We weld frames and brackets from 2 to 8 mm steel in closed robot cells, and the arms in them are due for replacement across our plants.
We need a six-axis arc welding robot arm on its own pedestal, carrying its wire supply and torch.

1. Volume: 1,200 a year.
2. Payload: 8 kg on the tool flange. Reach: 2,101 mm from the vertical turning axis to the centre of the wrist.
3. Speed: at least 150°/s on the three main axes, 380°/s on the first two wrist axes and 550°/s at the flange.
4. The arm must turn through at least a full circle, as fixtures stand all round it.
5. Repeatability: ±0.1 mm or better.
6. Tool face: ISO 9409-1-50-4-M6. It must carry a 350 A push-pull torch, a wire feeder and a 15 kg spool (ISO 544 S300).
7. Floor: four M24 anchors are already set on 400 × 525 mm.
8. Our control cabinet stays. It holds six 400 V servo drives, supplies 24 V and expects position data over RS-485.
9. Environment: spatter, fume and grinding dust. Protection: IP54.
10. If the turning axis overruns at full speed, stretched out and loaded, something mechanical must stop it. On loss of power the arm must hold its pose.
11. Mass: at most 420 kg complete, with pedestal and full spool, for our hoists.
12. Cost: at most EUR 16,000 to build, without cabinet and welding source.

---

**1. What the arm lifts, and where**

The worst hold is the arm stretched out level. My mass budget ahead of the shoulder is 36 kg of link at 0.45 m, 31 kg of elbow at 0.98 m, 9 kg of feeder and tray at 0.93 m, 14 kg of forearm and wrist at 1.63 m, and 8 kg of load at 2.28 m. That is 96 kg m, or about 940 Nm on A2. The masses are estimates until castings are weighed.

**2. Splitting the reach**

A2 stands 160 mm ahead of A1. The link is 980 mm long, and the wrist centre lies 949 mm along and 150 mm across from A3. Reach is 160 + 980 + √(949² + 150²) = 2,101 mm.

**3. One link beside the arm, no counterbalance**

- A link with two cheeks would have to span the elbow and its motor, about 350 mm. A single link on the right leaves the elbow free to turn 313°. It pays with about 130 Nm of twist, which a closed box section carries.
- A spring counterbalance would relieve A2, but the chosen reducer is rated at 1,225 Nm against 940 Nm. The spring is cost without need.
- A parallelogram would bring the A3 motor down to the shoulder, but its rods stop the arm from folding through. Motor and reducer at the elbow weigh about 14 kg and cost A2 some 140 Nm. I accept that.

**4. Iron below, aluminium above**

Base and column are ductile iron: their mass sits close to A1 and loads no other axis. Link, elbow and forearm are A356, because iron with the same walls would weigh 2.6 times as much, out where A2 must lift it.

**5. Six drives**

The main axes use cycloidal reducers, whose own bearings carry the joints. The wrist axes use strain wave gearboxes. Ordinary planetary gears would be cheaper, but their backlash works against the ±0.1 mm.

- **A1:** inertia at full stretch, column and spool included, is estimated at 186 kg m². The 2,400 Nm peak gives 12.9 rad/s², so 200°/s takes 0.27 s.
- **A2:** needs 940 Nm. The motor gives 11.5 × 137 = 1,576 Nm; the reducer is rated at 1,225 Nm.
- **A3:** needs about 190 Nm with the forearm level (14 kg at 0.65 m, 8 kg at 1.30 m). The motor gives 4.8 × 126 = 605 Nm; the reducer is rated at 412 Nm.
- **A4:** needs 80 N × 0.35 m = 28 Nm with the wrist bent square. The axis is rated at 45 Nm.
- **A5:** rated at 29 Nm. Less 1 Nm for the wrist itself, 8 kg may sit 0.35 m from A5, which is 0.24 m ahead of the flange.
- **A6:** rated at 7 Nm, so 8 kg may sit 87 mm off its axis.

A1 and A2 use the same size of reducer and the same motor flange, and all three main axes use the same input shaft. All motors have brakes and resolvers.

**6. A stop for more than one turn**

A1 travels ±185°, so a fixed peg cannot stop it. A rib on the base pushes a steel block along an arc under the column's deck until it meets a buffer at 188°. Stretched out at 200°/s (3.49 rad/s) the arm brings ½ × 186 × 3.49² ≈ 1,130 J. A honeycomb buffer takes 24 kN × 50 mm = 1,200 J and is then replaced. The motor's rotor raises the 1,130 J to 1,230 J, and a drive still pushing to 1,880 J, so this stop is still too weak (point 10 of the check). A2 and A3 have horns on the link that meet polyurethane buffers.

**7. Torch hose outside a plain wrist**

A hollow wrist would hide the torch hose, but it needs a large-bore gearbox on A6. The cost aim decides against it. The hose hangs in a free arc of 1,405 mm from the feeder, and the wrist gets by with gearboxes of size 17 and 14.

Both wrist motors sit in the forearm, 130 and 190 mm behind A5, each driving a belt. A6 continues through mitre gears in grease. Only A4 is hollow: its 50 mm bore passes the wrist motors' four cables. Its motor therefore stands beside the axis and drives by belt, 27 to 45 teeth, into a 50:1 gearbox.

**8. Cables across moving joints**

- **A1:** the harness rolls as a loop inside a sealed drum in the base.
- **A2 and A3:** two hoses run inside the link, clamped at both ends. The arm harness has 790 mm free at the elbow for A3's travel.
- **A4:** the cables twist over about 800 mm, first inside a 363 mm guide tube that keeps them off the fast shaft, then in the open forearm.

A resolver board in a box behind the base reads all six axes and sends RS-485, so one power plug and one data plug connect the six motors to the cabinet.

**9. Pedestal on the given anchors**

The 460 mm box is welded from plate. The anchors lie 525 mm apart one way, outside the box, so the floor plate is 476 × 580 mm. The top is milled after welding, as the heat pulls it out of flat.

**Making, at 1,200 a year**

- Base, column, link, elbow, forearm: sand cast round cores, mostly with 1.5° draft and 3 mm stock on machined faces. Sand tooling suits this volume and makes the closed hollow shapes.
- Connector box: sand cast without a core.
- Swing housing, wrist and tail covers: gravity die cast. One wrist cover shape serves both sides.
- Shafts, motor flanges, trunnion, tool flange, torch post: turned.
- A4 motor plate, torch holder, stop block: milled.
- Drum covers, brackets, tray, slides: laser cut, bent or rolled where needed.
- Bought: motors, reducers, mitre gears, belts, bearings, seals, buffers, clamps, connectors, feeder, spool case, collision sensor, torch.

**Assembly**

1. Weld, mill and anchor the pedestal.
2. Press the motor flanges into the column; add both reducers and the trailing stop.
3. Bolt the column to the base from below, then the base to the pedestal.
4. Fit input shafts, seals and the A1 and A2 motors; hang the link.
5. Fit the A3 drive and the A4 gearbox to the elbow; then, nose down, the A4 shaft, belt, plate and motor. Bolt it to the link.
6. Build the wrist, bolt on the forearm, draw in its cables, then fit wrist motors and belts.
7. Fit spool, feeder and torch. Lay the harnesses in open clamps and close them.
8. Close the covers, fill the oil and master the axes.

For service, the drum covers come off with the arm standing, the A4 belt's tension is checked through a plugged port, and the wrist belts lie under the side covers.

**Check against the brief**

1. Volume: processes chosen for 1,200 a year.
2. Reach: met, 2,101 mm. Payload: met, 8 kg within the offsets in decision 5, but not at both limits at once: that would bring A5 to about 29.3 Nm. Sensor, post, holder and torch weigh about 4.2 kg and load A5 with about 17 Nm.
3. Speed: met for short moves, at 200, 175, 190, 430, 430 and 630°/s. The main motors then run near 4,000 rpm, above their rated 3,000 and below their 4,500 limit.
4. Full circle: met, 370°.
5. Repeatability: to be tested.
6. Tool face and welding gear: met, with four M6 on a 50 mm circle, a 31.5 mm pilot, a 350 A push-pull torch, a feeder and a case for the 15 kg S300 spool.
7. Anchors: met for the pattern, with four 26 mm holes on 400 × 525 mm. Their pull in an emergency stop has still to be worked out and compared with what the set anchors may carry.
8. Cabinet: the six 400 V motors, 24 V brakes and RS-485 board match it in kind. Whether its drives are large enough isn't known: A2 alone draws 7.8 A, 23 A at peak, and brakes and board take about 3.5 A at 24 V. The buyer has to give the ratings; if they are too low, the motors must change. The exchange of data is to be tested.
9. IP54: to be tested. Spatter is no part of that test; the torch hose's conduit still needs a material that resists it.
10. A1 stop: not met, and to be tested. The arm's 1,130 J leave a margin of only 6 %, and the motor's rotor uses it up: an estimated 0.0011 kg m² at 121 × 3.49 = 422 rad/s brings another 100 J. So 1,230 J meet 1,200 J even when the drive has been cut, and the stop can't count on the brake. A drive still pushing at 2,400 Nm adds 2,400 × 0.05 / 0.185 ≈ 650 J over the crush, which makes 1,880 J. Before release the whole stop must be made to take that with a margin, and be crashed at 200°/s, stretched out and loaded, with the drive on. Over the same 50 mm it would need more than 37 kN in place of 24 kN, so the buffer's force and stroke, the block, its track, the rib and the jolt on A2's bearing have to be worked out together. The model doesn't have this stronger stop yet; it still has the one with the 1,200 J buffer. Holding by the brakes: to be tested.
11. Mass: met on the budget, about 370 kg (arm 260, pedestal 77, welding gear about 33).
12. Cost: not costed, so the EUR 16,000 stays open until castings and bought parts are priced. The plain wrist, shared drive parts and sand castings serve it.

Trade-offs: at the ends of travel the torch hose bends tightly and twists hard, so for its life programs should keep A4 + A6 within ±210°. I must still ask the buyer whether they can; if not, the hose has to be led another way. A crash on A1 costs a buffer, once the stop is strong enough.

design.py (build123d, millimetres) builds the pieces and their assembly, and ends with product, the parts list, where each made piece names the folder of its shop programs. Its other words: bodies: what moves as one, the first standing still; joins: how the copies of a body hold; joints: a tree, each at 0 in the pose drawn; flexible: thin and springy; stops: copies that meet at the end of a range; couples: gears, screws, belts and cables; followers: pushed along until they touch; cables: drawn only; order: each copy with the way it comes from, and how far; show: about six seconds of the product at work; stands: false if it is held, hung or bolted down; mounted: what a wall, door or bench holds; pushed: stays until it is moved on; yearly: how many are made in a year; spec: the ratings, loads, sizes and flows of such a product; drives: what moves each axis; tools: tool points with their payload; harnesses: wires and cables with their ends, holds and runs, cut to length. Part 1 of 5:

FILE: design.py
"""Six-axis arc welding robot, 8 kg at 2,101 mm, on its pedestal, with wire spool, feeder and torch."""

import math
from bisect import bisect
from functools import cache
from itertools import accumulate
from typing import Callable, NamedTuple

from build123d import *


class Holes(NamedTuple):
    """Like holes in one face, whose z points out of the metal."""
    face: Plane
    at: list
    d: float
    depth: float
    kind: str = "through"  # through, tap, tap through, ream, ream through, countersunk
    seat: tuple = ()  # spot face or counterbore that ends on the face: diameter, height
    fine: float = 0  # pitch, if not coarse
    sink: float = 0  # diameter of a countersink


class Bore(NamedTuple):
    """A flat-bottomed round recess under a face, with its lead-in chamfer."""
    face: Plane
    d: float
    depth: float
    lead: float = 0


class Notch(NamedTuple):
    """A mastering notch: a 90 degree V along the x of a face."""
    face: Plane
    length: float
    depth: float = 1.5


class Pocket(NamedTuple):
    """A milled recess under a face; shape gives its sketch."""
    face: Plane
    shape: Callable
    depth: float


class Reducer(NamedTuple):
    """A cycloidal reducer. z runs from its output face toward the motor; bolt rings are circle, count, thread."""
    flange_d: float
    spigot_d: float
    carrier_d: float
    length: float
    flange_z: tuple
    case_bolts: tuple
    carrier_bolts: tuple
    motor_z: float
    web: float


class Motor(NamedTuple):
    """A servo motor. z runs from its flange face toward its resolver."""
    frame: float
    length: float
    pilot: float
    circle: float
    screw: float
    shaft: float
    shaft_length: float
    socket_z: float = 0


class Clamp(NamedTuple):
    """A DIN 3015 clamp of two like halves. Bores are y and diameter; seat is the height of its counterbores' floor."""
    length: float
    height: float
    bores: list
    holes: list
    screw: tuple
    seat: float


def polar(r, angle):
    return r * math.cos(math.radians(angle)), r * math.sin(math.radians(angle))


def ring(circle, count, start=None):
    """Points on a bolt circle; they straddle the x axis unless a start angle is given."""
    return [polar(circle / 2, (180 / count if start is None else start) + k * 360 / count) for k in range(count)]


def grid(dx, dy, x=0, y=0):
    return [(x + i * dx / 2, y + j * dy / 2) for i, j in ((1, 1), (-1, 1), (-1, -1), (1, -1))]


def back(plane, z=0):
    """The plane at z along another, looking the other way."""
    return Plane(plane.offset(z).origin, plane.x_dir, -plane.z_dir)


def facing(origin, normal, x_dir=None):
    return Plane(origin, x_dir or ((0, 1, 0) if abs(normal[0]) > 0.9 else (1, 0, 0)), normal)


def radial(r, angle, z):
    return Plane((*polar(r, angle), z), (0, 0, 1), (*polar(1, angle), 0))


FRONT, REAR, LEFT, RIGHT, UP, DOWN = (1, 0, 0), (-1, 0, 0), (0, 1, 0), (0, -1, 0), (0, 0, 1), (0, 0, -1)
MIDDLE = [(0, 0)]
PITCH = {3: 0.5, 4: 0.7, 5: 0.8, 6: 1, 8: 1.25, 10: 1.5, 12: 1.75, 16: 2}
CLEAR = {3: 3.4, 4: 4.5, 5: 5.5, 6: 6.6, 8: 9, 10: 11, 12: 13.5, 16: 17.5}
HEAD = {3: 5.5, 4: 7, 5: 8.5, 6: 10, 8: 13, 10: 16, 12: 18, 16: 24}
KEY = {3: 2.5, 4: 3, 5: 4, 6: 5, 8: 6, 10: 8, 12: 10, 16: 14}
DRAFT, DIE_DRAFT = 1.5, 2  # in sand, and in a gravity die
SLOPE = math.tan(math.radians(DRAFT))
STOCK = 3  # on cast faces that are machined
FIXTURE_D = 7  # holes by which castings are screwed to the mill's table
PLAY, CASE_PLAY = 0.04, 0.12  # taken off each spigot that slips into a bore, and off a main reducer's case
PRESS = 0.09  # added to one that is pressed in
RING_PRESS = 0.008  # on the seat of a bearing's pressed ring
WARM_PRESS = 0.03  # on a bearing's seat in aluminium, N7: it still grips at 60 C
KEY_PRESS = 0.02  # on the width of a parallel key, in its P9 seat
KEY_W, KEY_L, KEY_SUNK, KEY_HUB = 3, 8, 1.8, 1.4  # DIN 6885 A, on the wrist's 10 mm shafts
FEELER_L, FEELER_GAP = 26, 1  # a gauge cartridge's sprung pin rests clear of the other link; the gauge pushes it into the notch

# ---- Axes. Each link has x forward or along it, y to the left and z up.
PEDESTAL_H = 220
SHOULDER_X, SHOULDER_Z = 160, 520
LINK_L = 980
ELBOW_OFFSET = 150
FOREARM_L = 949
FLANGE_X = 110
POSE = {"A1": -156, "A2": -67, "A3": 117, "A4": 70, "A5": 36, "A6": -23}
RANGE = {"A1": (-185, 185), "A2": (-185, 65), "A3": (-138, 175), "A4": (-165, 165), "A5": (-115, 140), "A6": (-350, 350)}
MASTERING = {"A1": 90, "A2": -75, "A3": 90, "A4": 0, "A5": 0, "A6": 0}  # where each pin or mark meets its notch

FLOOR = Location()
BASE = Pos(0, 0, PEDESTAL_H) * Rot(0, 0, 180)
COLUMN = BASE * Rot(0, 0, POSE["A1"])
LINK = COLUMN * Pos(SHOULDER_X, 0, SHOULDER_Z) * Rot(0, POSE["A2"], 0)
ELBOW = LINK * Pos(LINK_L, 0, 0) * Rot(0, POSE["A3"], 0)
FOREARM = ELBOW * Pos(FOREARM_L, 0, ELBOW_OFFSET) * Rot(POSE["A4"], 0, 0)
SWING = FOREARM * Rot(0, POSE["A5"], 0)
TOOL = SWING * Rot(POSE["A6"], 0, 0)

# ---- Main drives
BIG = Reducer(221, 182, 150, 80, (30, 54), (202, 16, 10), (116, 12, 12), 100, 22)
SMALL = Reducer(159, 133, 108, 66, (24, 44), (147, 16, 6), (80, 9, 10), 173, 20)
SHOULDER_MOTOR = Motor(130, 225, 110, 145, 8, 22.5, 40)
A2_MOTOR, ELBOW_MOTOR = SHOULDER_MOTOR._replace(length=250), SHOULDER_MOTOR._replace(length=180)
A4_MOTOR = Motor(60, 130, 50, 70, 5, 14, 30, 50)
WRIST_MOTOR = Motor(55, 90, 40, 63, 4, 10, 17, 18)
A6_MOTOR = WRIST_MOTOR._replace(socket_z=58)
MOTOR_SOCKET_X, MOTOR_SOCKET_Y, MOTOR_SOCKET_BACK = -84, 20, 62
A4_SOCKET_Y, WRIST_SOCKET_X = 34.5, -30
SMALL_SOCKETS = {"M": ("Mini-Fit 2x4", -9, (9.8, 18.2, 9)), "P": ("Micro-Fit 2x4", 12, (7.1, 13.1, 6))}  # power and resolver: plug, place across the motor, and the cavity's sizes
MOTOR_SPLINE = (1.25, 16)  # module, teeth
SHAFT_SPLINE = (1.5, 24)
INPUT_L, INPUT_TEETH_L, INPUT_LAND_L, INPUT_NECK_D, INPUT_GAP = 45, 19, 12, 31, 4.5
SHAFT_SEAL = (40, 55, 8)  # DIN 3760
SHAFT_CAP = (24, 7)  # closes the input shaft's bore against the oil
PILOT_DEPTH = 4
OIL_PLUG_R = 76
CARRIER_RING = (40, 38, 46, 2.3)  # the O-ring round each carrier's oil bore: its own bore, and its groove's diameters and depth
CARRIER_DOWEL, CARRIER_DOWEL_SUNK, CARRIER_DOWEL_OUT = (36, 0), 10, 8  # a diamond pin, as the pilot centres; outside the O-ring, like the bolts
CARRIER_PIN = facing((*CARRIER_DOWEL, CARRIER_DOWEL_SUNK), DOWN).location
A1_AXIS = facing((0, 0, 143), UP)
A2_Y, A3_Y = -170, -105  # output faces
A2_AXIS = facing((SHOULDER_X, A2_Y, SHOULDER_Z), LEFT)
A3_AXIS = facing((0, A3_Y, 0), LEFT)


def case_seat(axis, g):
    """Flange face, spigot bore and bolt ring for a reducer's case."""
    face = back(axis, g.flange_z[1])
    circle, count, m = g.case_bolts
    return [Bore(face.offset(6), g.flange_d + 3, 6), Bore(face, g.spigot_d, g.length + 2 - g.flange_z[1], 1), Holes(face, ring(circle, count), m, 19 if m > 6 else 17, "tap")]


def motor_seat(axis, g):
    """Flange face, pilot, seal bore, shaft hole and threads for a motor with a 130 flange (IEC 60072 FF145)."""
    face, m = axis.offset(g.motor_z), SHOULDER_MOTOR
    return [Bore(face.offset(STOCK + 1), 186, STOCK + 1), Bore(face, m.pilot, PILOT_DEPTH, 0.5), Bore(face.offset(-PILOT_DEPTH), SHAFT_SEAL[1], SHAFT_SEAL[2] + 2, 1),
            Bore(face, SHAFT_SEAL[0] + 4, 23), Holes(face, ring(m.circle, 4), m.screw, *((19, "tap") if g is SMALL else (12.6, "tap")))]


def carrier_seat(axis, g):
    """Pilot recess, bolt holes and blind dowel hole for a reducer's carrier."""
    circle, count, m = g.carrier_bolts
    return [Bore(axis.offset(9), g.carrier_d + 8, 5.5), Bore(axis.offset(3.5), g.carrier_d, 3.5, 0.5),
            Holes(back(axis, -g.web), ring(circle, count), CLEAR[m], g.web, seat=(2 * m + 2, 6)), Holes(axis, [CARRIER_DOWEL], 8, 10, "ream")]


def oil_holes(axis):
    return Holes(axis.offset(BIG.motor_z), ring(2 * OIL_PLUG_R, 2, 0), 18, 21, "tap through", fine=1.5)


# ---- Hose clamps (DIN 3015) and hoses
LOOM_D, HOSE_D, BRAID_D, GROMMET_D = 24, 35, 22, 34
CLAMP_W, TWIN_SPAN, SMALL_SPAN = 30, 56, 36
HOSE_CLAMP = Clamp(71, 58, [(0, HOSE_D)], ring(52, 2), (6, 55), 44)  # group 5
TWIN_CLAMP = Clamp(106, 54, [(TWIN_SPAN / 2, HOSE_D), (-TWIN_SPAN / 2, HOSE_D)], MIDDLE, (8, 70), 52)  # group 5D
SMALL_CLAMP = Clamp(67, 37, [(SMALL_SPAN / 2, BRAID_D), (-SMALL_SPAN / 2, BRAID_D)], MIDDLE, (8, 50), 35)  # group 3D
TWIN_COVERS, TWIN_COVER_T = {"Twin clamp": "Clamp cover", "Tail clamp": "Tail clamp cover"}, 4  # a steel cover plate spreads the screw's load over both hoses
CLAMP_SEAT_W, CLAMP_CHEEK = CLAMP_W + 0.2, 5  # two cheeks or two pins keep each twin clamp from turning
CLAMPS = {"Hose clamp": HOSE_CLAMP, "Twin clamp": TWIN_CLAMP, "Tail clamp": SMALL_CLAMP}
CLAMP_PLATE_T = 6

# ---- Pedestal
PEDESTAL_W, PEDESTAL_PLATE, PEDESTAL_WALL, PEDESTAL_BOX = 476, 20, 8, 460
TOP_PLATE_T, TOP_FACE_W = 22, 390  # the band under the foot is milled flat after welding
FLOOR_PLATE_L = 580
ANCHORS = grid(400, 525)

# ---- Base
FOOT_L, FOOT_W, FOOT_H, FOOT_SEAT = 430.5, 370, 22, 20
FOOT_BOLTS, FOOT_PINS, FOOT_PIN_SUNK = grid(386, 326), [(185, 0), (-185, 0)], 13
DRUM_R, DRUM_SHEET, DRUM_Z, DRUM_ARC = 232, 2, (41, 196), 154.2  # the covers slide off over the foot bolts' heads
DRUM_RING_Z, DRUM_TAPE, DRUM_TAPE_R = (57, 70), (10, 5), DRUM_R - 3.5  # over their screws the covers squeeze a sponge tape on the ring's step by a third
DRUM_TAPE_Z = DRUM_RING_Z[0] + 1
EDGE_BEAD, EDGE_FITTED, EDGE_LEG, EDGE_SEAL_L = 4, 3.1, 6, 124  # on each end of a cover, from the tape up to the V-ring; its bead, squeezed by 30 %, is drawn nearly as it sits
DRUM_SCREW_Z, DRUM_SCREW_ANGLES, DRUM_HOLE = 50, (5.8, 77.8, 149.8), 7
BASE_WALL_X, BASE_WALL_Z = -248, 187
REBATE_X, REBATE_Y, REBATE_W = -209, 96, 18  # the covers' ends lie in the rear wall
STOP_RIB_X, STOP_RIB_W, STOP_RIB_Z = (-227, -186), 33, 165  # meets the trailing stop and carries the A1 notch
A1_GAUGE_R = 214
STOP_RIB_TOP = facing((2 - A1_GAUGE_R, 0, STOP_RIB_Z), UP)
DRAIN = radial(99.5, 90, 132)  # A1 drains through its carrier's middle
BOND = facing((-232, REBATE_Y, 100), LEFT)  # for the cell's 16 mm2 bonding conductor
BOX = facing((BASE_WALL_X, 0, 98), REAR)
BOX_W, BOX_H, BOX_DEPTH, BOX_WALL, BOX_FLOOR, BOX_RIM = 204, 158, 80, 5, 8, 9
BOX_SCREWS, BOX_INLET, EARTH_AT = grid(148, 100), (52, -18), (44, 40)
LID_SCREWS = [*grid(BOX_W - 18, BOX_H - 18), (0, BOX_H / 2 - 6), (0, 6 - BOX_H / 2)]
LID_T, GASKET_T, GASKET_FITTED = 4, 1.5, 1.2
BOARD_W, BOARD_H, BOARD_T, BOARD_X, BOARD_LIFT = 88, 108, 1.6, -21, 6
BOARD_HOLES = grid(BOARD_W - 9, BOARD_H - 9)
RESOLVER_SOCKETS, HOST_SOCKET = [(-2, 12 * k - 42) for k in range(6)], (-25, 42)
MOTOR_SOCKET_AT, MOTOR_SOCKET_CUT, MOTOR_SOCKET_SCREWS = (48, -6), (36, 86), grid(32, 103)  # size 16B bulkhead housing
DATA_SOCKET_AT, DATA_SOCKET_D, DATA_SOCKET_SCREWS = (-10, 44), 20, grid(19.8, 19.8)  # M23 square flange
BASE_CLAMP_ANGLE, BASE_CLAMP_R = 222, 153  # it leans out, so that a driver passes under the deck
BASE_CLAMP = facing((*polar(BASE_CLAMP_R, BASE_CLAMP_ANGLE), FOOT_H + 32), (*polar(1, BASE_CLAMP_ANGLE), 1), (*polar(1, BASE_CLAMP_ANGLE + 90), 0))
BASE_CUTS = {
    "carrier": carrier_seat(A1_AXIS, BIG),
    "bolts": Holes(Plane.XY.offset(FOOT_SEAT), FOOT_BOLTS, CLEAR[16], FOOT_SEAT, seat=(34, 4)),
    "pins": Holes(back(Plane.XY), FOOT_PINS, 12, FOOT_PIN_SUNK, "ream"),
    "clamp": Holes(BASE_CLAMP, HOSE_CLAMP.holes, 6, 14, "tap"),
    "rib": [Pocket(STOP_RIB_TOP.offset(STOCK), lambda: oblong(-9, 44, -26, 26, 10), STOCK), Notch(STOP_RIB_TOP, 8)],
    "sump": [Bore(A1_AXIS, *CARRIER_RING[2:]), Bore(A1_AXIS, 24, 17)],
    "drain": [Holes(DRAIN, MIDDLE, 10, 92), Holes(DRAIN, MIDDLE, 18, 13, "tap", fine=1.5)],
    "earth": Holes(BOX, [EARTH_AT], 6, 13, "tap"), "bond": Holes(BOND, MIDDLE, 8, 17, "tap"),
    "box": Holes(BOX, BOX_SCREWS, 6, 11, "tap"),
    "inlet": Bore(BOX.shift_origin(BOX.from_local_coords(BOX_INLET)), GROMMET_D, 42),
    "fixture": Holes(Plane.XY.offset(FOOT_H), ring(266, 4, 0), FIXTURE_D, 12),
    "cover": [Holes(radial(DRUM_R, s * a, DRUM_SCREW_Z), MIDDLE, 6, 13, "tap through") for s in (1, -1) for a in DRUM_SCREW_ANGLES],
}
BOX_INSIDE = Plane.XY.offset(BOX_FLOOR)
BOX_CUTS = {
    "screws": Holes(BOX_INSIDE.offset(-0.5), BOX_SCREWS, CLEAR[6], BOX_FLOOR, seat=(13, 2)),
    "inlet": Bore(Plane((*BOX_INLET, BOX_FLOOR + 2)), 44, BOX_FLOOR + 3),
    "board": Holes(BOX_INSIDE.offset(-0.5), [(x + BOARD_X, y) for x, y in BOARD_HOLES], 3, BOX_FLOOR, "tap through", (9, 2)),
    "earth": Holes(BOX_INSIDE.offset(-0.5), [EARTH_AT], CLEAR[6], BOX_FLOOR, seat=(16, 2)),
    "lid": Holes(Plane.XY.offset(BOX_DEPTH), LID_SCREWS, 4, BOX_RIM + 1, "tap through"),
}

# ---- Column. Outlines are x, z and a corner radius.
DECK_R, DECK_Z, DECK_SLOPE = 250, (193, 219), math.tan(math.radians(1))
SEAL_TRACK_R, SEAL_TRACK_Z = 224, 199  # the drum's V-ring runs under the deck's rim
RING_R, RING_Y = 135, (-71, -162)
RIGHT_WALL_Y, LEFT_WALL_Y, GABLE_Y, LUG_Y = (-72, -118), (112, 130), -170, -171
RIGHT_WALL = [(-128, 203), (178, 203), (152, 290, 60), (184, 350, 30), (184, 560), (50, 560), (8, 428, 40), (-128, 305, 24)]
LEFT_WALL = [(-195, 203), (198, 203), (198, 290, 40), (150, 362, 40), (22, 376, 30), (-12, 440, 12), (-42, 440, 12), (-195, 288, 20)]
GABLE = [(-76, 205), (150, 205), (150, 243, 12), (44, 348, 14), (-26, 288, 10), (-76, 292, 10)]
WALL_POCKET = [(-62, 219), (153, 219, 20), (43, 328, 8), (-21, 273, 8), (-62, 277, 8)]  # both pockets end round, well behind the wall's front edge
RIB_POCKET = [(-112, 212), (-92, 212), (-92, 292, 8), (-27, 290, 8), (44, 350, 8), (124, 274, 14), (132, 371, 12), (32, 416, 10), (-112, 297, 10)]
HOOD, HOOD_Y = [(-255, 200), (-168, 200), (-168, 294, 8), (-255, 294, 12)], 80
HOOD_PLINTH, HOOD_PLINTH_Y = (-253, -170, 202, 244), 93
CABLE_WAY, CABLE_WAY_Y, CABLE_WAY_R = (-243, -138, 221, 283, 10), HOOD_Y - 12, 8  # the room under the hood
DECK_SEAL = facing((-172, -6, 225), UP)  # the harness leaves the drum by a grommet in a bored boss
DECK_BOSS_D, DECK_SEAL_SEAT, DECK_SEAL_FLANGE, DECK_SEAL_LIP, JACKETS_D = 60, (40, 16), (52, 4), (45, 3), 28
LEFT_WINDOW = (-55, 305, 42)
STOP_Y, A2_BUFFER, A2_HORN_R, A2_HORN_Y = -145, (50, 40), 165, -122
STOP_DRAFT = (RIGHT_WALL_Y[0] - STOP_Y) * SLOPE
REAR_LUG, FRONT_LUG, SLING_LUG, EYE_LUG = (-32, 60, 395, 437), (118, 162, 329, 394), (140, 190, 636, 657), (-50, -4, 398, 447)
A2_BUFFERS = [facing((-3, STOP_Y, REAR_LUG[3] - STOP_DRAFT), (0, -SLOPE, 1)), facing((FRONT_LUG[1] - STOP_DRAFT, STOP_Y, 357), (1, -SLOPE, 0), UP)]
A2_GAUGE_AT = Vector(SHOULDER_X, SHOULDER_Z) + Vector(polar(A2_HORN_R, -MASTERING["A2"]))
A2_GAUGE, A2_FEELER_L = facing((A2_GAUGE_AT.X, RIGHT_WALL_Y[0], A2_GAUGE_AT.Y), LEFT), RIGHT_WALL_Y[0] - A2_HORN_Y - FEELER_GAP


def on_deck(x, y):
    return facing((x, y, DECK_Z[1] - abs(y) * DECK_SLOPE), (0, math.copysign(DECK_SLOPE, y), 1))


# The robot is lifted folded and off its pedestal, on three legs round its centre of mass: the eye, and two more in these plugged threads
SLING_POINTS = [facing((SHOULDER_X, RIGHT_WALL_Y[0] - 24, SLING_LUG[3] - 24 * SLOPE), (0, -SLOPE, 1)), on_deck(-130, -165)]
EYE = facing((-27, 125, EYE_LUG[3] - 2), UP)  # the lug's top is milled flat
PAD_Z = 228
A1_GAUGE = on_deck(*polar(A1_GAUGE_R, 180 - MASTERING["A1"]))
FRONT_CLAMP = facing((170, 8, PAD_Z + 5), UP, (*polar(1, -35), 0))
COUPLING_LUG, COUPLING_Y, COUPLING_H = (158, 200, 205, 234), -140, 48
COUPLING = facing((179, COUPLING_Y, COUPLING_LUG[3] - (RIGHT_WALL_Y[0] - COUPLING_Y) * SLOPE), (0, -SLOPE, 1))
UNDER_DECK = facing((0, 0, 197), DOWN)
LOOP_CLAMP_ANGLE, LOOP_CLAMP_R, LOOP_PAD_T = 209, 149, 24  # it hangs under the deck and is screwed from above
LOOP_CLAMP = facing((*polar(LOOP_CLAMP_R, LOOP_CLAMP_ANGLE), UNDER_DECK.origin.Z), DOWN, (*polar(1, LOOP_CLAMP_ANGLE + 90), 0))
WALL_TIE = facing((15, LEFT_WALL_Y[1], 276), LEFT)
# The trailing stop of A1: the base's rib pushes a block along an arc between deck and keeper until it meets a buffer, at 188 degrees either way
# Stretched out with its load at 200 degrees a second, the arm brings 1130 J; a buffer takes 1200 J as it is crushed by 50 mm at 24 kN.
TRACK_R, TRACK_W, TRACK_DEPTH, TRACK_PLAY, TRACK_CORNER = 186, 36, 11, 0.2, 6.5
BLOCK_ARC, BLOCK_TRAVEL, CRUSH_ARC = 28, 16, 17
DOG_R, DOG_ARC, DOG_W, DOG_L = TRACK_R + 6, 8, 16, 25  # it meets the rib outside the loop clamp's sweep
KEEPER_W, KEEPER_T, KEEPER_DEPTH, KEEPER_END, KEEPER_EDGE, KEEPER_SEAT = 66, 30, 22, 20, 1.5, 21
KEEPER_SCREWS = [polar(TRACK_R + out, s * angle) for out in (-25, 25) for s in (1, -1) for angle in (10, 31, 52)]
A1_BUFFER_D, A1_BUFFER_L, A1_BUFFER_EDGE, A1_BUFFER_FOOT, A1_BUFFER_R = 30, 75, 4, (20, 5), TRACK_R - 1.5  # each lies as a chord in the track
A1_BUFFER_NOSE = Vector(A1_BUFFER_R - A1_BUFFER_D / 2 + A1_BUFFER_EDGE, A1_BUFFER_L / 2 - A1_BUFFER_EDGE)
A1_BUFFER_ANGLE = BLOCK_ARC / 2 + BLOCK_TRAVEL + math.degrees(math.atan2(A1_BUFFER_NOSE.Y, A1_BUFFER_NOSE.X) + math.asin(A1_BUFFER_EDGE / A1_BUFFER_NOSE.length))
TRACK_ENDS = [Plane(Rot(0, 0, s * A1_BUFFER_ANGLE) * facing((A1_BUFFER_R, s * A1_BUFFER_L / 2, (KEEPER_DEPTH - TRACK_DEPTH) / 2), (0, -s, 0)).location) for s in (1, -1)]
SPOOL_PAD = facing((-140, 133, 285), LEFT)
SPOOL_PAD_SCREWS = ring(44, 3, 90)
MOTOR_FLANGE_D, MOTOR_FLANGE_T, MOTOR_FLANGE_SEAT, MOTOR_FLANGE_LIP = 180, 20, 18, (176, 10)  # a bolted-in disc, as no spindle reaches down between the walls
MOTOR_FLANGE_FLATS, MOTOR_FLANGE_CORED = 138, 132  # beside its two flats, six screws draw it against ledges of the column
MOTOR_FLANGE_SCREWS = [polar(80, side + a) for side in (90, 270) for a in (-15, 0, 15)]
MOTOR_FLANGE_CUTS = [*motor_seat(Plane.XY.offset(-BIG.motor_z), BIG)[1:], oil_holes(Plane.XY.offset(-BIG.motor_z)),
                     Holes(back(Plane.XY, -MOTOR_FLANGE_T), MOTOR_FLANGE_SCREWS, CLEAR[6], MOTOR_FLANGE_T - MOTOR_FLANGE_LIP[1], "countersunk", sink=13.5)]
A2_FLANGE_AXIS = facing(A2_AXIS.origin, LEFT, DOWN)  # filler plug up, drain plug down


def flange_window():
    with BuildSketch() as shape:
        Circle(MOTOR_FLANGE_LIP[0] / 2)
        Rectangle(MOTOR_FLANGE_D, MOTOR_FLANGE_FLATS + 2, mode=Mode.INTERSECT)
        fillet(shape.vertices().filter_by(lambda v: abs(v.Y) > 1), 10)
    return shape.sketch


def flange_seat(axis):
    face, ledge = back(axis, BIG.motor_z - MOTOR_FLANGE_SEAT), back(axis, BIG.motor_z - MOTOR_FLANGE_LIP[1])
    return [Bore(face, MOTOR_FLANGE_D, MOTOR_FLANGE_SEAT - MOTOR_FLANGE_LIP[1], 0.5), Pocket(ledge, flange_window, MOTOR_FLANGE_LIP[1]), Holes(ledge, MOTOR_FLANGE_SCREWS, 6, MOTOR_FLANGE_LIP[1], "tap through")]


COLUMN_CUTS = {
    "A1 case": case_seat(A1_AXIS, BIG), "A1 flange": flange_seat(A1_AXIS), "A2 case": case_seat(A2_AXIS, BIG), "A2 flange": flange_seat(A2_FLANGE_AXIS),
    "loop clamp": [Bore(LOOP_CLAMP.offset(5), 76, 5), Holes(LOOP_CLAMP, HOSE_CLAMP.holes, CLEAR[6], LOOP_PAD_T)],
    "stop": [Pocket(UNDER_DECK.offset(5), lambda: track_outline(KEEPER_W + 12, KEEPER_END + 7, 10), 5), Pocket(UNDER_DECK, lambda: track_outline(), TRACK_DEPTH),
             Holes(UNDER_DECK, KEEPER_SCREWS, 6, 11, "tap")],
    "deck seal": [Bore(back(DECK_SEAL, -DECK_SEAL_SEAT[1] - 17), DECK_SEAL_FLANGE[0], 17), Bore(back(DECK_SEAL, -DECK_SEAL_SEAT[1]), DECK_SEAL_SEAT[0], DECK_SEAL_SEAT[1] + 2)],
    "spool": [Bore(SPOOL_PAD.offset(4), 84, 4), Holes(SPOOL_PAD, SPOOL_PAD_SCREWS, 10, 22, "tap through")],
    "clamps": [Holes(FRONT_CLAMP, HOSE_CLAMP.holes, 6, 13, "tap"), Holes(WALL_TIE, ring(20, 2), 8, LEFT_WALL_Y[1] - LEFT_WALL_Y[0])],
    "studs": [Holes(face, MIDDLE, 10, 18, "tap") for face in A2_BUFFERS],
    "A1 gauge": Holes(A1_GAUGE, MIDDLE, 8, 19, "tap through"), "A2 gauge": [Holes(A2_GAUGE, MIDDLE, 8, 11, "tap"), Holes(A2_GAUGE, MIDDLE, 5, 44)],
    "slings": [Holes(SLING_POINTS[0], MIDDLE, 12, 24, "tap"), Holes(SLING_POINTS[1], MIDDLE, 12, 21, "tap through")],
    "eye": Holes(EYE, MIDDLE, 12, 24, "tap"), "eye seat": Pocket(EYE.offset(4), lambda: panel(60, 40), 4), "coupling": Holes(COUPLING, MIDDLE, 12, 18, "tap"),
}

# ---- Link arm. Rows are x, inner face, outer face, half width.
LINK_ROWS = [(10, -180, -280, 84), (220, -182, -286, 84), (500, -166, -270, 78), (780, -142, -245, 70), (975, -126, -226, 64)]
LINK_WALL = 12
LINK_A2, LINK_A3 = facing((0, A2_Y, 0), LEFT), facing((LINK_L, A3_Y, 0), LEFT)
LINK_HUBS = [(LINK_A2, BIG, 125, 94, 56), (LINK_A3, SMALL, 85, 62, 76)]  # axis, reducer, radius, radius of the cup, height
LINK_MOUTHS = [[(-30, -218), (-30, -310), (195, -310), (195, -292), (25, -218)], [(972, -174), (866, -206, 120), (815, -250), (815, -268), (1010, -268), (1010, -174)]]
A2_THROAT, A3_THROAT = 60, 55  # the room's half width at each mouth, where the side walls are thicker
LINK_ROOM_PLAN = [(56, A2_THROAT), (200, A2_THROAT), (290, 80), (720, 80), (800, A3_THROAT), (LINK_L - 30, A3_THROAT)]
LINK_ARCHES = [(110, 190, A2_THROAT, 45), (876, 815, A3_THROAT, 48)]  # each mouth ends in an arch: x of its open end and of its crown, half width, corner radius
LINK_BLEND = 10  # between the side walls and the A2 hub
A3_HORN_R, A3_HORN_Y = 128, -83
LINK_HORNS = [(A2_HORN_R, -186, A2_HORN_Y, 22), (LINK_L - A3_HORN_R, -140, A3_HORN_Y, 16)]  # x, root, tip, radius; they meet the buffers and carry the notches
LINK_EARTH = back(LINK_A2, -BIG.web)
LINK_CLAMPS = [facing((148, -219, 0), RIGHT), facing((878, -175, 0), RIGHT)]
LINK_PANEL, LINK_PANEL_DEPTH = (265, 690, -44, 44), 3  # the sunk field on the outer face
LINK_CUTS = {
    "A2": carrier_seat(LINK_A2, BIG), "A3": carrier_seat(LINK_A3, SMALL),
    "O-rings": [Pocket(axis, lambda: discs(CARRIER_RING[2]) - discs(CARRIER_RING[1]), CARRIER_RING[3]) for axis in (LINK_A2, LINK_A3)],
    "clamp seats": [Pocket(face.offset(CLAMP_CHEEK), lambda: panel(CLAMP_SEAT_W, 64, 8.5), CLAMP_CHEEK) for face in LINK_CLAMPS],
    "clamps": [Holes(face, MIDDLE, 8, 16, "tap") for face in LINK_CLAMPS], "earth": Holes(LINK_EARTH, MIDDLE, 6, 13, "tap", (44, 6)),
    "horns": [[Bore(facing((x, tip + STOCK, 0), LEFT), 2 * r + 4, STOCK), Notch(facing((x, tip, 0), LEFT), 2 * r + 4)] for x, _, tip, r in LINK_HORNS],
}

# ---- Elbow housing. Rows are x, bottom, top, half width, fullness.
ELBOW_REAR, ELBOW_FRONT = -96, 175
ELBOW_ROWS = [(ELBOW_REAR - STOCK, 37, 205, 61, 3.4), (-50, 32, 206, 61, 3.3), (0, 24, 207, 62, 3.1), (60, 32, 210, 64, 2.8), (115, 58, 220, 71, 2.4), (160, 68, 232, 82, 2.05)]
ELBOW_WALL = 8
BARREL_R, COLLAR_R, COLLAR_L = 92, 88, 30
BARREL_RIB_ANGLE, BARREL_RIB_H, BARREL_RIB_Y = 246, 12, (-58, 66)
FLANK_RIB, FLANK_RIB_Y = (-84, 140, 160, 178, 8), 69  # along each side, into the collar
FEEDER_PAD_Z, FEEDER_PAD_ROOT, FEEDER_PADS = 226, 192, (-50, 45)
FEEDER_PAD = facing((0, 0, FEEDER_PAD_Z), UP)
FEEDER_PAD_SCREWS = [(x, y) for x in FEEDER_PADS for y in (-26, 26)]
A3_BUFFER_AT, A3_GAUGE_AT, A3_BUFFER_SIZE = polar(A3_HORN_R, 18.5), polar(A3_HORN_R, 180 + MASTERING["A3"]), (64, 32)
A3_BUFFER = facing((A3_BUFFER_AT[0], -79, A3_BUFFER_AT[1]), RIGHT)
A3_GAUGE = facing((A3_GAUGE_AT[0], A3_HORN_Y + FEELER_GAP + FEELER_L, A3_GAUGE_AT[1]), LEFT)
GAUGE_PAD = facing((ELBOW_FRONT - 16, 95, ELBOW_OFFSET), LEFT)  # a bar on it holds the A4 cartridge over the forearm's flange
GAUGE_BAR_T, GAUGE_BAR_L, GAUGE_BAR_SCREWS = 8, 66, ring(22, 2)
A4_AXIS = facing((ELBOW_FRONT, 0, ELBOW_OFFSET), FRONT)
A4_CASE_BOLTS, A4_OUTPUT_BOLTS = ring(160, 12), ring(129, 12, 0)
A4_PILOT, A4_OUTPUT_Z, A4_BORE = 140, 44, 50
BELT_PITCH, BELT_T, BELT_CORD = 5, 1.5, 0.57  # HTD 5M; its cords lie so far outside the pulley
GROOVE_DEPTH, GROOVE_R, GROOVE_FLANK, GROOVE_TIP = 2.16, 1.6, 8, 0.48  # HTD 5M pulley groove
A4_TEETH, A4_MOTOR_TEETH, A4_BELT_W, A4_CENTRES = 45, 27, 15, 68.5  # for a belt of 320
A4_PULLEY_Z, A4_PULLEY_W, A4_PULLEY_FLANGE, A4_PULLEY_HUB = 3, 16.5, (76, 1), 61
A4_MOTOR_Z, A4_MOTOR_TRAVEL, A4_MOTOR_HUB, A4_KEY, A4_DISC = 14, 6, (24, 13), (5, 20, 3, 2.3), (24, 3)  # the key as KEY_W to KEY_HUB
A4_MOTOR_FLANGE = (46, 1)  # behind the belt, and the large pulley's ahead of it, so that the motor's pulley dips into the slack belt
A4_BEARING = (55, 72, 9)  # 6811
A4_SPRING, A4_SPRING_GAP = (64, 71.5, 0.6), 2.5  # a wave spring behind its outer ring holds the shaft home in the gearbox's hub
A4_SEAT_L, A4_HUB_LEAD = A4_BEARING[2] + A4_SPRING_GAP, 2
A4_SHAFT_D, A4_SHAFT_NOSE, A4_NOSE_L, A4_SHAFT_L, A4_DOG = 60, 58, 16, ELBOW_FRONT - ELBOW_REAR, (8, 6)
GUIDE_D, GUIDE_BORE, GUIDE_L, GUIDE_SEAT, GUIDE_JOURNAL_L = 45, 37, A4_SHAFT_L + 92, (44, 24), 12
GUIDE_BEARING, GUIDE_BEARING_Z = (40, 52, 7), 15.5  # 6808
SNAP_GROOVE, SNAP_RING = (53.5, 1.6), (2.3, 1.5)  # snap ring SB 52
GLAND_M, GLAND_THREAD_L, GLAND_H, GLAND_BORE, TAIL_GLAND_BORE = 32, 6, 24, 14.4, 19
TAIL = facing((ELBOW_REAR, 0, ELBOW_OFFSET), REAR, RIGHT)
TAIL_T, TAIL_SIZE, TAIL_CORNER, TAIL_DROP, TAIL_EDGE = 30, (122, 168), 44, 29, 0.5
TAIL_SCREWS, TAIL_PINS = [(41, 34), (-41, 34), (47, -56), (-47, -56)], [(51, -14), (-51, -14)]
# A domed cover shuts in the A4 motor and the wrist's plugs; its screws lie in four flutes.
TAIL_COVER_L, TAIL_COVER_WALL, TAIL_COVER_DOME, TAIL_COVER_LUG, TAIL_COVER_BOSS = 146, 4, 36, 8, (44, 3)
TAIL_COVER_SCREWS, FLUTE_W = [(53, 10), (-53, 10), (50, -82), (-50, -82)], 11
CLIP_SEAT = facing((0, -TAIL_SIZE[1] / 2 - TAIL_DROP, 8.5), RIGHT, (1, 0, 1))  # under the plate, for the clip of the A3 motor's cables
CLIP_BORE, CLIP_REACH, CLIP_T = 23, 23, 2
BARREL_PORTS = [Plane((polar(BARREL_R - 0.5, a)[0], 38, polar(BARREL_R - 0.5, a)[1]), LEFT, (polar(1, a)[0], 0, polar(1, a)[1])) for a in (195, 290)]
BELT_PORT, BELT_PLUG = facing((ELBOW_REAR + 17, 60, ELBOW_OFFSET - 36), LEFT), (26, 12)  # the A4 belt is seen and its tension measured through it
ELBOW_CUTS = {
    "case": case_seat(A3_AXIS, SMALL), "motor": motor_seat(A3_AXIS, SMALL),
    "buffer": Holes(A3_BUFFER, MIDDLE, 12, 21, "tap", (50, 4)),
    "front": [Bore(A4_AXIS.offset(4), 184, 4), Bore(A4_AXIS, A4_PILOT, 16, 1), Holes(A4_AXIS, A4_CASE_BOLTS, 5, 14, "tap")],
    "rear": [Holes(TAIL, TAIL_SCREWS, 5, 19, "tap through"), Holes(TAIL, TAIL_PINS, 5, 8, "ream")],
    "feeder": Holes(FEEDER_PAD, FEEDER_PAD_SCREWS, 8, 19, "tap"),
    "ports": [Holes(face, MIDDLE, 18, 33, "tap through", fine=1.5) for face in BARREL_PORTS], "belt port": Holes(BELT_PORT, MIDDLE, BELT_PLUG[0], 26, "tap through", (BELT_PLUG[0] + 2, 3), 1.5),
    "A3 gauge": Holes(A3_GAUGE, MIDDLE, 8, 23, "tap through", (28, 66)), "A4 gauge": [Bore(GAUGE_PAD.offset(STOCK + 1), 64, STOCK + 1), Holes(GAUGE_PAD, GAUGE_BAR_SCREWS, 6, 14, "tap")],
}
TAIL_OUT, TAIL_IN = Plane.XY.offset(TAIL_T), Plane((0, 0, 0), REAR, DOWN)
A4_MOTOR_SEAT, A4_MOTOR_SCREWS = Plane((0, -A4_CENTRES, A4_MOTOR_Z)), ring(A4_MOTOR.circle, 4)
NUT_BAR_SPAN, NUT_BAR_L, NUT_BAR_T, NUT_BAR_Z = (20, 39), 62, 6, 9  # the elbow's rim laps over each bar and keeps it in its recess
NUT_BARS = [Pos(0, -A4_CENTRES) * Rot(0, 0, turn) for turn in (0, 180)]
TAIL_CUTS = {
    "bearing": Bore(TAIL_IN, A4_BEARING[1], A4_SEAT_L, 1),
    "guide": [Bore(TAIL_IN.offset(-A4_SEAT_L), GUIDE_BEARING[1] - WARM_PRESS, GUIDE_BEARING_Z + GUIDE_BEARING[2] - A4_SEAT_L, 0.5), Bore(TAIL_IN.offset(-GUIDE_BEARING_Z - GUIDE_BEARING[2]), 48, 2.5),
              Bore(TAIL_IN.offset(SNAP_GROOVE[1] - GUIDE_BEARING_Z), *SNAP_GROOVE)],
    "gland": Holes(TAIL_OUT, MIDDLE, GLAND_M, GLAND_THREAD_L, "tap through", fine=1.5),
    # The motor slides in its recess to tension the belt; its screws pass slots and draw on two nut bars.
    "recess": Pocket(TAIL_OUT, lambda: panel(64, 67, 7, 0, -A4_CENTRES), TAIL_T - A4_MOTOR_Z),
    "pilot": Pocket(TAIL_IN, lambda: upright_slots(A4_MOTOR.pilot + 0.2, A4_MOTOR_TRAVEL, [(0, -A4_CENTRES)]), A4_MOTOR_Z + 1),
    "nut bars": Pocket(TAIL_IN, lambda: Sketch() + [at * nut_bar_outline(0.5, A4_MOTOR_TRAVEL) for at in NUT_BARS], NUT_BAR_Z),
    "slots": Pocket(TAIL_IN.offset(-NUT_BAR_Z), lambda: upright_slots(CLEAR[5], A4_MOTOR_TRAVEL, [(x, y - A4_CENTRES) for x, y in A4_MOTOR_SCREWS]), A4_MOTOR_Z + 1 - NUT_BAR_Z),
    "holes": [Holes(TAIL_OUT, TAIL_SCREWS, CLEAR[5], TAIL_T), Holes(TAIL_OUT, TAIL_COVER_SCREWS, 4, 13, "tap")],
    "pins": Holes(TAIL_IN, TAIL_PINS, 5.02, 9, "ream"), "clip": Holes(CLIP_SEAT, MIDDLE, 6, 17, "tap through"),
}

# ---- Forearm, about the wrist's centre
ROOT_X = ELBOW_FRONT + A4_OUTPUT_Z - FOREARM_L
ROOT = facing((ROOT_X, 0, 0), REAR)
ROOT_R, ROOT_T, ROOT_SEAT_R = 76, 12, 59.5
FOREARM_ROWS = [(ROOT_X + 6, -57, 57, 57, 2), (-650, -52, 52, 52, 2), (-500, -49, 49, 49, 2), (-330, -47, 47, 47, 2), (-290, -47, 47, 47, 2), (-240, -49, 49, 50, 2.2), (-190, -51, 51, 53, 2.6)]
FOREARM_WALL, TIE_BRIDGE_X, TIE_BRIDGE_Y = 6, -300, 41  # the wires are tied to a bridge across from the hand hole
HAND_HOLE = (-224, -150, -25, 25, 14)  # under the A5 cover, over both motors' plugs
FORK_R, FORK_GAP, FORK_BACK, FORK_THROAT_R, FORK_EDGE_R = 50, 80, -92, 30, 4
CHEEK_POCKETS = [((-92, -46, -33, 33, 12), 11), ((-146, -70, -28, 28, 12), 6)]  # cast under the A6 belt: outline and depth
WRIST_Y, WRIST_TAIL_X, WRIST_TAIL_R, WRIST_ROOM_Y = 58, -194, 47, 46
WRIST_BELLY = [(0, 6), (22, 5), (44, 2.6), (WRIST_Y + STOCK, -0.5)]  # y, and how far the wrist swells beyond its cheeks' outline there
SCOOP_R = 38.5  # the throat is scooped out for the tool at the end of A5's travel
PULLEY_TEETH, BELT_W = 24, 10
PULLEY_FLANGE_D, PULLEY_W, PULLEY_FLANGE_T, PULLEY_Z = 42, 12.5, 1, 5
SLIDE_SIZE, SLIDE_T, SLIDE_SCREWS, SLIDE_TRAVEL = (62, 80, 22), 4, grid(20, 68), 4
WINDOW = (64, 58, 8)
COVER_H, COVER_WALL, COVER_STOCK, COVER_INSET, COVER_DOME, COVER_SEAT = 21, 3.5, 1.5, 1, 15, 12
COVER_SCREWS = [*[(x, s * z) for x, z in ((22, 37), (-70, 42), (-160, 40.5)) for s in (1, -1)], (-234, 0)]


class Side(NamedTuple):
    """One side of the wrist: its machined face and the length of its belt."""
    face: Plane
    belt: float

    @property
    def motor_x(self):
        return -(self.belt - PULLEY_TEETH * BELT_PITCH) / 2


A5_SIDE, A6_SIDE = Side(facing((0, -WRIST_Y, 0), RIGHT), 380), Side(facing((0, WRIST_Y, 0), LEFT), 500)
A5_SEAT_Z, A5_OUTPUT_Y, A5_GAUGE_R = -8, -30, 50
A5_GAUGE = facing((-A5_GAUGE_R, A5_SIDE.face.origin.Y, 0), RIGHT, UP)
A5_CASE, A5_CASE_BOLTS, A5_OUTPUT_D, A5_OUTPUT_BOLTS = (76, 58), ring(68, 8, 0), 40, ring(26, 6)  # flange and spigot
TRUNNION_BEARING, CROSS_BEARING = (50, 65, 7), (10, 26, 12)  # 6810, 3000
RETAINER_D, RETAINER_BORE, RETAINER_T, RETAINER_SCREWS = 72, 61, 2, ring(75, 4, 0)  # clamps the 6810's outer ring against its shoulder
FOREARM_CUTS = {
    "root": [Bore(ROOT.offset(9), 160, 5), Bore(ROOT.offset(4), A4_PILOT, 4, 0.5), Bore(ROOT, *GUIDE_SEAT, 0.5), Holes(ROOT, A4_OUTPUT_BOLTS, CLEAR[5], ROOT_T + 1)],
    "A5": [Bore(A5_SIDE.face, A5_CASE[0] + 1, -A5_SEAT_Z), Bore(A5_SIDE.face.offset(A5_SEAT_Z), A5_CASE[1], 11, 0.5), Holes(A5_SIDE.face.offset(A5_SEAT_Z), A5_CASE_BOLTS, 4, 11, "tap through")],
    "A4 notch": Notch(facing((ROOT_X + 4, ROOT_R, 0), LEFT), 22), "A5 gauge": Holes(A5_GAUGE, MIDDLE, 8, 19, "tap through"),
    "A6": [Bore(A6_SIDE.face, TRUNNION_BEARING[1] - WARM_PRESS, TRUNNION_BEARING[2], 0.5), Bore(A6_SIDE.face, RETAINER_BORE, 19)], "retainer": Holes(A6_SIDE.face, RETAINER_SCREWS, 3, 10, "tap"),
    **{name: [Holes(side.face, COVER_SCREWS, 4, 8, "tap"), Holes(side.face, [(x + side.motor_x, y) for x, y in SLIDE_SCREWS], 4, 14, "tap through")] for name, side in (("A5 side", A5_SIDE), ("A6 side", A6_SIDE))},
}

# ---- Swing housing and tool flange
SWING_R, SWING_Y, SWING_NOSE_R, SWING_FRONT, SWING_BORE = 40, 38, 37, 52, 36
A6_AXIS = facing((SWING_FRONT, 0, 0), FRONT)
A6_CASE, A6_CASE_BOLTS, A6_OUTPUT_D, A6_OUTPUT_BOLTS, A6_OUTPUT_Z = (73, 48), ring(64, 6), 36, ring(22, 6), 42
TRUNNION_FACE, TRUNNION_SCREWS = facing((0, SWING_Y, 0), LEFT), ring(43, 4)
SWING_RIGHT = facing((0, -SWING_Y, 0), RIGHT)
SWING_WEB = 7
# The mitre gears run in 30 cm3 of synthetic gear grease, NLGI 1 with EP additives, pressed in at one plug while the other is out
GREASE_PORTS, GREASE_PLUG = [facing((0, 10, s * SWING_R), (0, 0, s)) for s in (1, -1)], (8, 8)
SPIGOT_CORD, SPIGOT_GROOVE_W = 2, 2.65  # O-rings on the trunnion's and the A6 gearbox's spigots shut the grease in
TRUNNION_RING, A6_RING = (SWING_BORE - 3, -6), (A6_CASE[1] - 3, -2.5)  # bore, z
SWING_FIN = facing((-A5_GAUGE_R - 1, A5_GAUGE.origin.Y + FEELER_L + FEELER_GAP, 0), RIGHT)  # carries the A5 notch
SWING_CUTS = {
    "left": [Bore(TRUNNION_FACE.offset(4), 90, 4), Bore(TRUNNION_FACE, SWING_BORE, SWING_Y - A5_OUTPUT_Y - SWING_WEB, 0.5), Holes(TRUNNION_FACE, TRUNNION_SCREWS, 3, 10, "tap")],
    "right": [Bore(SWING_RIGHT.offset(4), 90, 4), Bore(SWING_RIGHT, A5_OUTPUT_D, SWING_Y + A5_OUTPUT_Y, 0.5), Holes(facing((0, A5_OUTPUT_Y, 0), RIGHT), A5_OUTPUT_BOLTS, CLEAR[5], SWING_WEB + 1)],
    "front": [Bore(A6_AXIS.offset(6), 84, 6), Bore(A6_AXIS, A6_CASE[1], 6, 0.5), Bore(A6_AXIS, SWING_BORE - 1, SWING_FRONT), Holes(A6_AXIS, A6_CASE_BOLTS, 4, 11, "tap")],
    "fin": [Bore(SWING_FIN.offset(2), 18, 2), Notch(SWING_FIN, 8)],
    "grease": [Holes(face, MIDDLE, GREASE_PLUG[0], 23, "tap through", (GREASE_PLUG[0] + 3, 2), 1) for face in GREASE_PORTS],
}
MITRE_MODULE, MITRE_TEETH, MITRE_BACK = 1.5, 20, 26
MITRE_SHIM = 1  # a pack behind each gear sets the mesh
CROSS_SHAFT_Y = (12, 38, 63, 75.5)  # inner end, the shoulder's two faces, outer end
CROSS_SHOULDER, CROSS_FLATS, FLAT_DEPTH = 14, ((11, 24), (65, 76.5)), 1
MITRE_KEY_Z = 19
CROSS_KEYS = (MITRE_KEY_Z, CROSS_SHAFT_Y[2] + PULLEY_W / 2)
TOOL_FACE = facing((FLANGE_X, 0, 0), FRONT)
FLANGE_D, FLANGE_T, FLANGE_THREADS = 63, 19, ring(50, 4)  # ISO 9409-1-50-4-M6
FLANGE_PILOT, FLANGE_RECESS, FLANGE_HOLE = (31.5, 6), 3, 12
FLANGE_CUTS = [Holes(Plane.XY, FLANGE_THREADS, 6, 11, "tap"), Holes(Plane.XY, [(25, 0)], 6, 8, "ream"), Holes(Plane.XY.offset(-10), A6_OUTPUT_BOLTS, CLEAR[4], 7, seat=(7.6, 5))]
FLANGE_MARK = Notch(facing(((FLANGE_D + A6_OUTPUT_D) / 4, 0, -FLANGE_T), DOWN), 16, 1)  # A6 is mastered by this and the line on its gearbox

# ---- Welding gear
SENSOR_D, SENSOR_L, SENSOR_CIRCLE, SENSOR_PILOT = 72, 70, 56, (20, 3)
SENSOR_THREADS = ring(SENSOR_CIRCLE, 4, 0)
POST_D, POST_L, POST_FOOT, POST_ANGLE = 40, 180, (68, 10), 45  # a post on A6, whose slanted end carries the holder
POST_ROOT = (45, 80, 120)  # it is thicker at its root, up to the first height, and tapers up to the second
POST_END, POST_SCREWS = Plane(Pos(0, 0, POST_L) * Rot(0, -POST_ANGLE, 0)), grid(18, 16, -6)

POST_CUTS = {"foot": Holes(back(Plane.XY), SENSOR_THREADS, CLEAR[5], POST_FOOT[1]), "end": Holes(POST_END, POST_SCREWS, 5, 13, "tap")}
HOLDER_T, TORCH_OFFSET, TORCH_D, HOLDER_SLIT = 20, 66, 42, 3
SLEEVE_D, SLEEVE_COLLAR, SLEEVE_BORE, SLEEVE_L = 46, (66, 3), TORCH_D - 0.1, HOLDER_T - 0.5  # insulates the torch from the robot
TORCH_PIN, TORCH_PIN_X, TORCH_PIN_SUNK = (4, 16), -27.5, 7  # a ceramic pin through the sleeve's collar clocks the torch's neck
TORCH_THREAD, TORCH_THREAD_Z, TORCH_NUT, TORCH_WASHER = 40, (-20, -2), (58, 9), (62, 3)  # a nut KM 8 on an insulating washer draws the torch onto the collar
HOLDER_SCREW = facing((TORCH_OFFSET + 39, 12, HOLDER_T / 2), LEFT)
HOLDER_CUTS = {
    "seat": Bore(Plane((TORCH_OFFSET, 0, HOLDER_T)), SLEEVE_D, HOLDER_T + 1, 0.5),
    "pin": Holes(Plane.XY.offset(HOLDER_T), [(TORCH_OFFSET + TORCH_PIN_X, 0)], TORCH_PIN[0], TORCH_PIN_SUNK, "ream"),
    "screws": Holes(Plane.XY.offset(HOLDER_T - 6), POST_SCREWS, CLEAR[5], HOLDER_T - 6, seat=(10, 6)),
    "clamp": [Holes(HOLDER_SCREW, MIDDLE, CLEAR[6], 11), Holes(HOLDER_SCREW, MIDDLE, 6, 24, "tap through")],
}
TORCH_TAIL, TORCH_BODY_L, TORCH_STRAIGHT, TORCH_BEND, TORCH_BEND_R, TORCH_NOZZLE = 22, 225, 330, 45, 80, 80
TORCH_DRIVE = [(34, 60, 58, 26), (60, 84, 70, 20), (110, 96, 76, 16), (190, 92, 74, 16), (208, 70, 58, 22)]  # the pull drive's housing: z, both widths and the corner radius
NECK_TURN = 225  # the neck is clamped in the body at any angle
TRAY_T, TRAY_X, TRAY_W, TRAY_LIP, TRAY_BEND = 4, (-270, 90), 190, 22, 5
FEEDER_CASE, FEEDER_W, FEEDER_FOOT = [(-90, 10, 8), (108, 10, 8), (108, 205, 14), (-72, 205, 14), (-90, 160, 20)], 180, 10  # its side view: x, z and a corner radius
FEEDER_DECK = (-262, -90, 150, 52)  # the open rear part, with the wire straightener, motor and gas valve: x from and to, width, height
FEEDER_SCREWS = grid(290, 156, -85)
WIRE_Z, FEEDER_NOSE_L = 82, 100  # over the feeder's feet
FEEDER_NOSE, FEEDER_BACK = facing((FEEDER_CASE[1][0], 0, WIRE_Z), FRONT), facing((FEEDER_DECK[0], 0, 0), REAR, RIGHT)
FEEDER_INLETS, FEEDER_INLET_L = {"current": (26, (40, 33)), "gas": (12, (50, 84)), "wire": (16, (0, WIRE_Z))}, 18
FEEDER_CONTROL = facing((-83, -30, 182), (-5, 0, 2), LEFT).offset(8)
TRAY_CLAMP, CLINCH_NUT = facing((-300, -100, 0), DOWN), (10.5, 2.2, 12.7, 5.5)  # the twin clamp hangs under an ear of the tray; the nut's shank and body
TRAY_SCREWS = Holes(Plane.XY.offset(TRAY_T), FEEDER_SCREWS, CLEAR[6], TRAY_T)
TRAY_PINS = Holes(TRAY_CLAMP, ring(CLAMP_SEAT_W + 5, 2, 0), 5, TRAY_T, "ream through")
GEAR_SCREWS = [(-246, 58), (-195, -63), (-104, -30)]
LINER_D, LINER_BEND_R = 9, 125
LINER_GUIDE, LINER_GUIDE_D, LINER_ARM_W, TRAY_LEFT_LIP = (-155, 135), 20, 36, -125  # an arm of the tray leads the wire's liner through a grommet; the left lip starts ahead of it
SPOOL_AT, SPOOL_BRACKET_T, SPOOL_CASE_R, SPOOL_CASE_W, SPOOL_SCREWS = (-68, -222), 10, 160, 128, ring(36, 3, 90)


# ---- Features

def outline(corners):
    """A sketch inside corners (x, y) or (x, y, radius)."""
    with BuildSketch() as shape:
        Polygon(*[c[:2] for c in corners], align=None)
        for x, y, radius in (c for c in corners if len(c) > 2):
            fillet(shape.vertices().sort_by_distance((x, y, 0))[0], radius)
    return shape.sketch


def oblong(x0, x1, y0, y1, radius=0):
    return outline([(x, y, radius) if radius else (x, y) for x, y in ((x0, y0), (x1, y0), (x1, y1), (x0, y1))])


def panel(width, height, radius=0, x=0, y=0):
    return oblong(x - width / 2, x + width / 2, y - height / 2, y + height / 2, radius)


def discs(d, points=MIDDLE):
    with BuildSketch() as shape:
        with Locations(*points):
            Circle(d / 2)
    return shape.sketch


def upright_slots(width, centres, points):
    with BuildSketch() as shape:
        with Locations(*points):
            SlotCenterToCenter(centres, width, 90)
    return shape.sketch


def sector(r, width, arc, corner=0):
    """Part of a ring about the origin, symmetric about x."""
    with BuildSketch() as shape:
        with BuildLine():
            outer = CenterArc((0, 0), r + width / 2, -arc / 2, arc)
            inner = CenterArc((0, 0), r - width / 2, arc / 2, -arc)
            Line(outer @ 1, inner @ 0)
            Line(inner @ 1, outer @ 0)
        make_face()
        if corner:
            fillet(shape.vertices(), corner)
    return shape.sketch


def track_outline(width=TRACK_W, beyond=0, corner=TRACK_CORNER):
    """An arc about A1 whose ends lie square to the two buffers, so far beyond their feet."""
    with BuildSketch() as shape:
        with BuildLine():
            halves = {r: A1_BUFFER_ANGLE + math.degrees(math.asin((A1_BUFFER_L / 2 + beyond) / r)) for r in (TRACK_R + width / 2, TRACK_R - width / 2)}
            outer, inner = [CenterArc((0, 0), r, -half, 2 * half, mode=Mode.PRIVATE) for r, half in halves.items()]
            add([outer, inner])
            Line(outer @ 0, inner @ 0)
            Line(outer @ 1, inner @ 1)
        make_face()
        fillet(shape.vertices(), corner)
    return shape.sketch


def hexagon(flats):
    return outline(ring(flats / math.cos(math.pi / 6), 6, 0))


def prism(shape, z0, z1, plane=Plane.XY, edge=0):
    with BuildPart() as feature:
        extrude(Plane.XY.offset(z0) * shape, z1 - z0, dir=UP)
        if edge:
            fillet(feature.edges().group_by(Axis.Z)[0] + feature.edges().group_by(Axis.Z)[-1], edge)
    return plane.location * feature.part


def drafted(shape, z0, z1, edge=0, plane=Plane.XY, draft=DRAFT):
    """A sketch drawn from z0 to z1 with draft; the far edge is rounded."""
    with BuildPart() as feature:
        extrude(shape, abs(z1 - z0), taper=draft)
        if edge:
            fillet(feature.faces().sort_by(Axis.Z)[-1].edges(), edge)
        if z1 < z0:
            mirror(about=Plane.XY, mode=Mode.REPLACE)
    return plane.offset(z0).location * feature.part


def sideways(shape, y0, y1, edge=0):
    """An outline in x and z, drawn from y0 to y1 with draft."""
    return drafted(shape, -y0, -y1, edge, Plane.XZ)


def turned(profile, plane=Plane.XY):
    """A profile of (radius, z) or (radius, z, fillet), revolved about the plane's z."""
    with BuildPart() as feature:
        revolve(Plane.XZ * outline(profile), Axis.Z)
    return plane.location * feature.part


def stepped(z, *steps, bore=0, plane=Plane.XY):
    """A round body from z through steps of (diameter, up to z)."""
    profile = [(bore / 2, z)]
    for d, top in steps:
        profile += [(d / 2, profile[-1][1]), (d / 2, top)]
    return turned([*profile, (bore / 2, steps[-1][1])], plane)


def spigot_groove(root, z):
    return stepped(z - SPIGOT_GROOVE_W / 2, (root + 2 * SPIGOT_CORD, z + SPIGOT_GROOVE_W / 2), bore=root)


def tap_drill(h):
    return round(h.d - (h.fine or PITCH[h.d]) + 0.01, 1)


def drilled_depth(h):
    """How deep the drill's full diameter goes under a thread or a reamed hole."""
    return h.depth + (3 * (h.fine or PITCH[h.d]) if h.kind == "tap" else 1.5 if h.kind == "ream" else 0)


def flat_list(cuts):
    if isinstance(cuts, (Holes, Bore, Notch, Pocket)):
        return [cuts]
    return [c for group in (cuts.values() if isinstance(cuts, dict) else cuts) for c in flat_list(group)]


def machine(*cuts):
    """Takes pockets, notches, bores and holes out of the part that is being built."""
    for c in flat_list(cuts):
        if isinstance(c, Pocket):
            add(prism(c.shape(), -c.depth, 0, c.face), mode=Mode.SUBTRACT)
            continue
        if isinstance(c, Notch):
            add(drafted(Rot(0, 0, 90) * upright_slots(2 * c.depth + 0.2, c.length, MIDDLE), 0.1, 0.03 - c.depth, 0, c.face, 45), mode=Mode.SUBTRACT)
            continue
        r = c.d / 2
        if isinstance(c, Bore):
            mouth = [(r, -c.lead), (r + c.lead + 0.05, 0.05), (0, 0.05)] if c.lead else [(r, 0), (0, 0)]
            add(turned([(0, -c.depth), (r, -c.depth), *mouth], c.face), mode=Mode.SUBTRACT)
            continue
        bottom = [(0, -c.depth - 0.1), (r, -c.depth - 0.1)]
        if c.kind in ("tap", "ream"):
            core, deep = tap_drill(c) / 2 if c.kind == "tap" else r - 0.04, drilled_depth(c)
            bottom = [(0, -deep - 0.6 * core), (core, -deep), (core, -c.depth), (r, -c.depth)]
        mouth = [(r, 0.5), (0, 0.5)]
        if c.seat:
            mouth = [(r, 0), (c.seat[0] / 2, 0), (c.seat[0] / 2, c.seat[1]), (0, c.seat[1])]
        if c.kind == "countersunk":
            mouth = [(r, r - c.sink / 2), (c.sink / 2, 0), (0, 0)]
        hole = turned(bottom + mouth)
        add([c.face.location * Pos(x, y) * hole for x, y in c.at], mode=Mode.SUBTRACT)


def tooth_points(module, teeth, backlash, tip=1.0, root=1.25, steps=4):
    """For each involute tooth of 20 degrees, the points of its rising and of its falling flank; the first tooth lies on +x."""
    pitch_r = module * teeth / 2
    base_r = pitch_r * math.cos(math.radians(20))
    involute = lambda r: math.tan(a := math.acos(min(base_r / r, 1))) - a
    half = lambda r: math.degrees((math.pi * module / 2 - backlash) / (2 * pitch_r) + involute(pitch_r) - involute(r))
    radii = [pitch_r + module * ((tip + root) * k / steps - root) for k in range(steps + 1)]
    return [([polar(r, k * 360 / teeth - half(r)) for r in radii], [polar(r, k * 360 / teeth + half(r)) for r in radii[::-1]]) for k in range(teeth)]


def gear_outline(module, teeth, backlash=0.1, tip=1.0, root=1.25):
    flanks = tooth_points(module, teeth, backlash, tip, root)
    with BuildSketch() as shape:
        with BuildLine():
            for (rise, fall), (following, _) in zip(flanks, flanks[1:] + flanks[:1]):
                Spline(*rise)
                Line(rise[-1], fall[0])
                Spline(*fall)
                Line(fall[-1], following[0])
        make_face()
    return shape.sketch


def spline_points(module, teeth, hub=False):
    """The corners of an involute spline, on the shaft or in its hub."""
    sizes = (0, 1.05, 0.95) if hub else (0.08, 1.0, 1.0)
    return [p for rise, fall in tooth_points(module, teeth, *sizes, steps=2) for p in rise + fall]


def pulley_d(teeth):
    return round(teeth * BELT_PITCH / math.pi - 2 * BELT_CORD, 2)
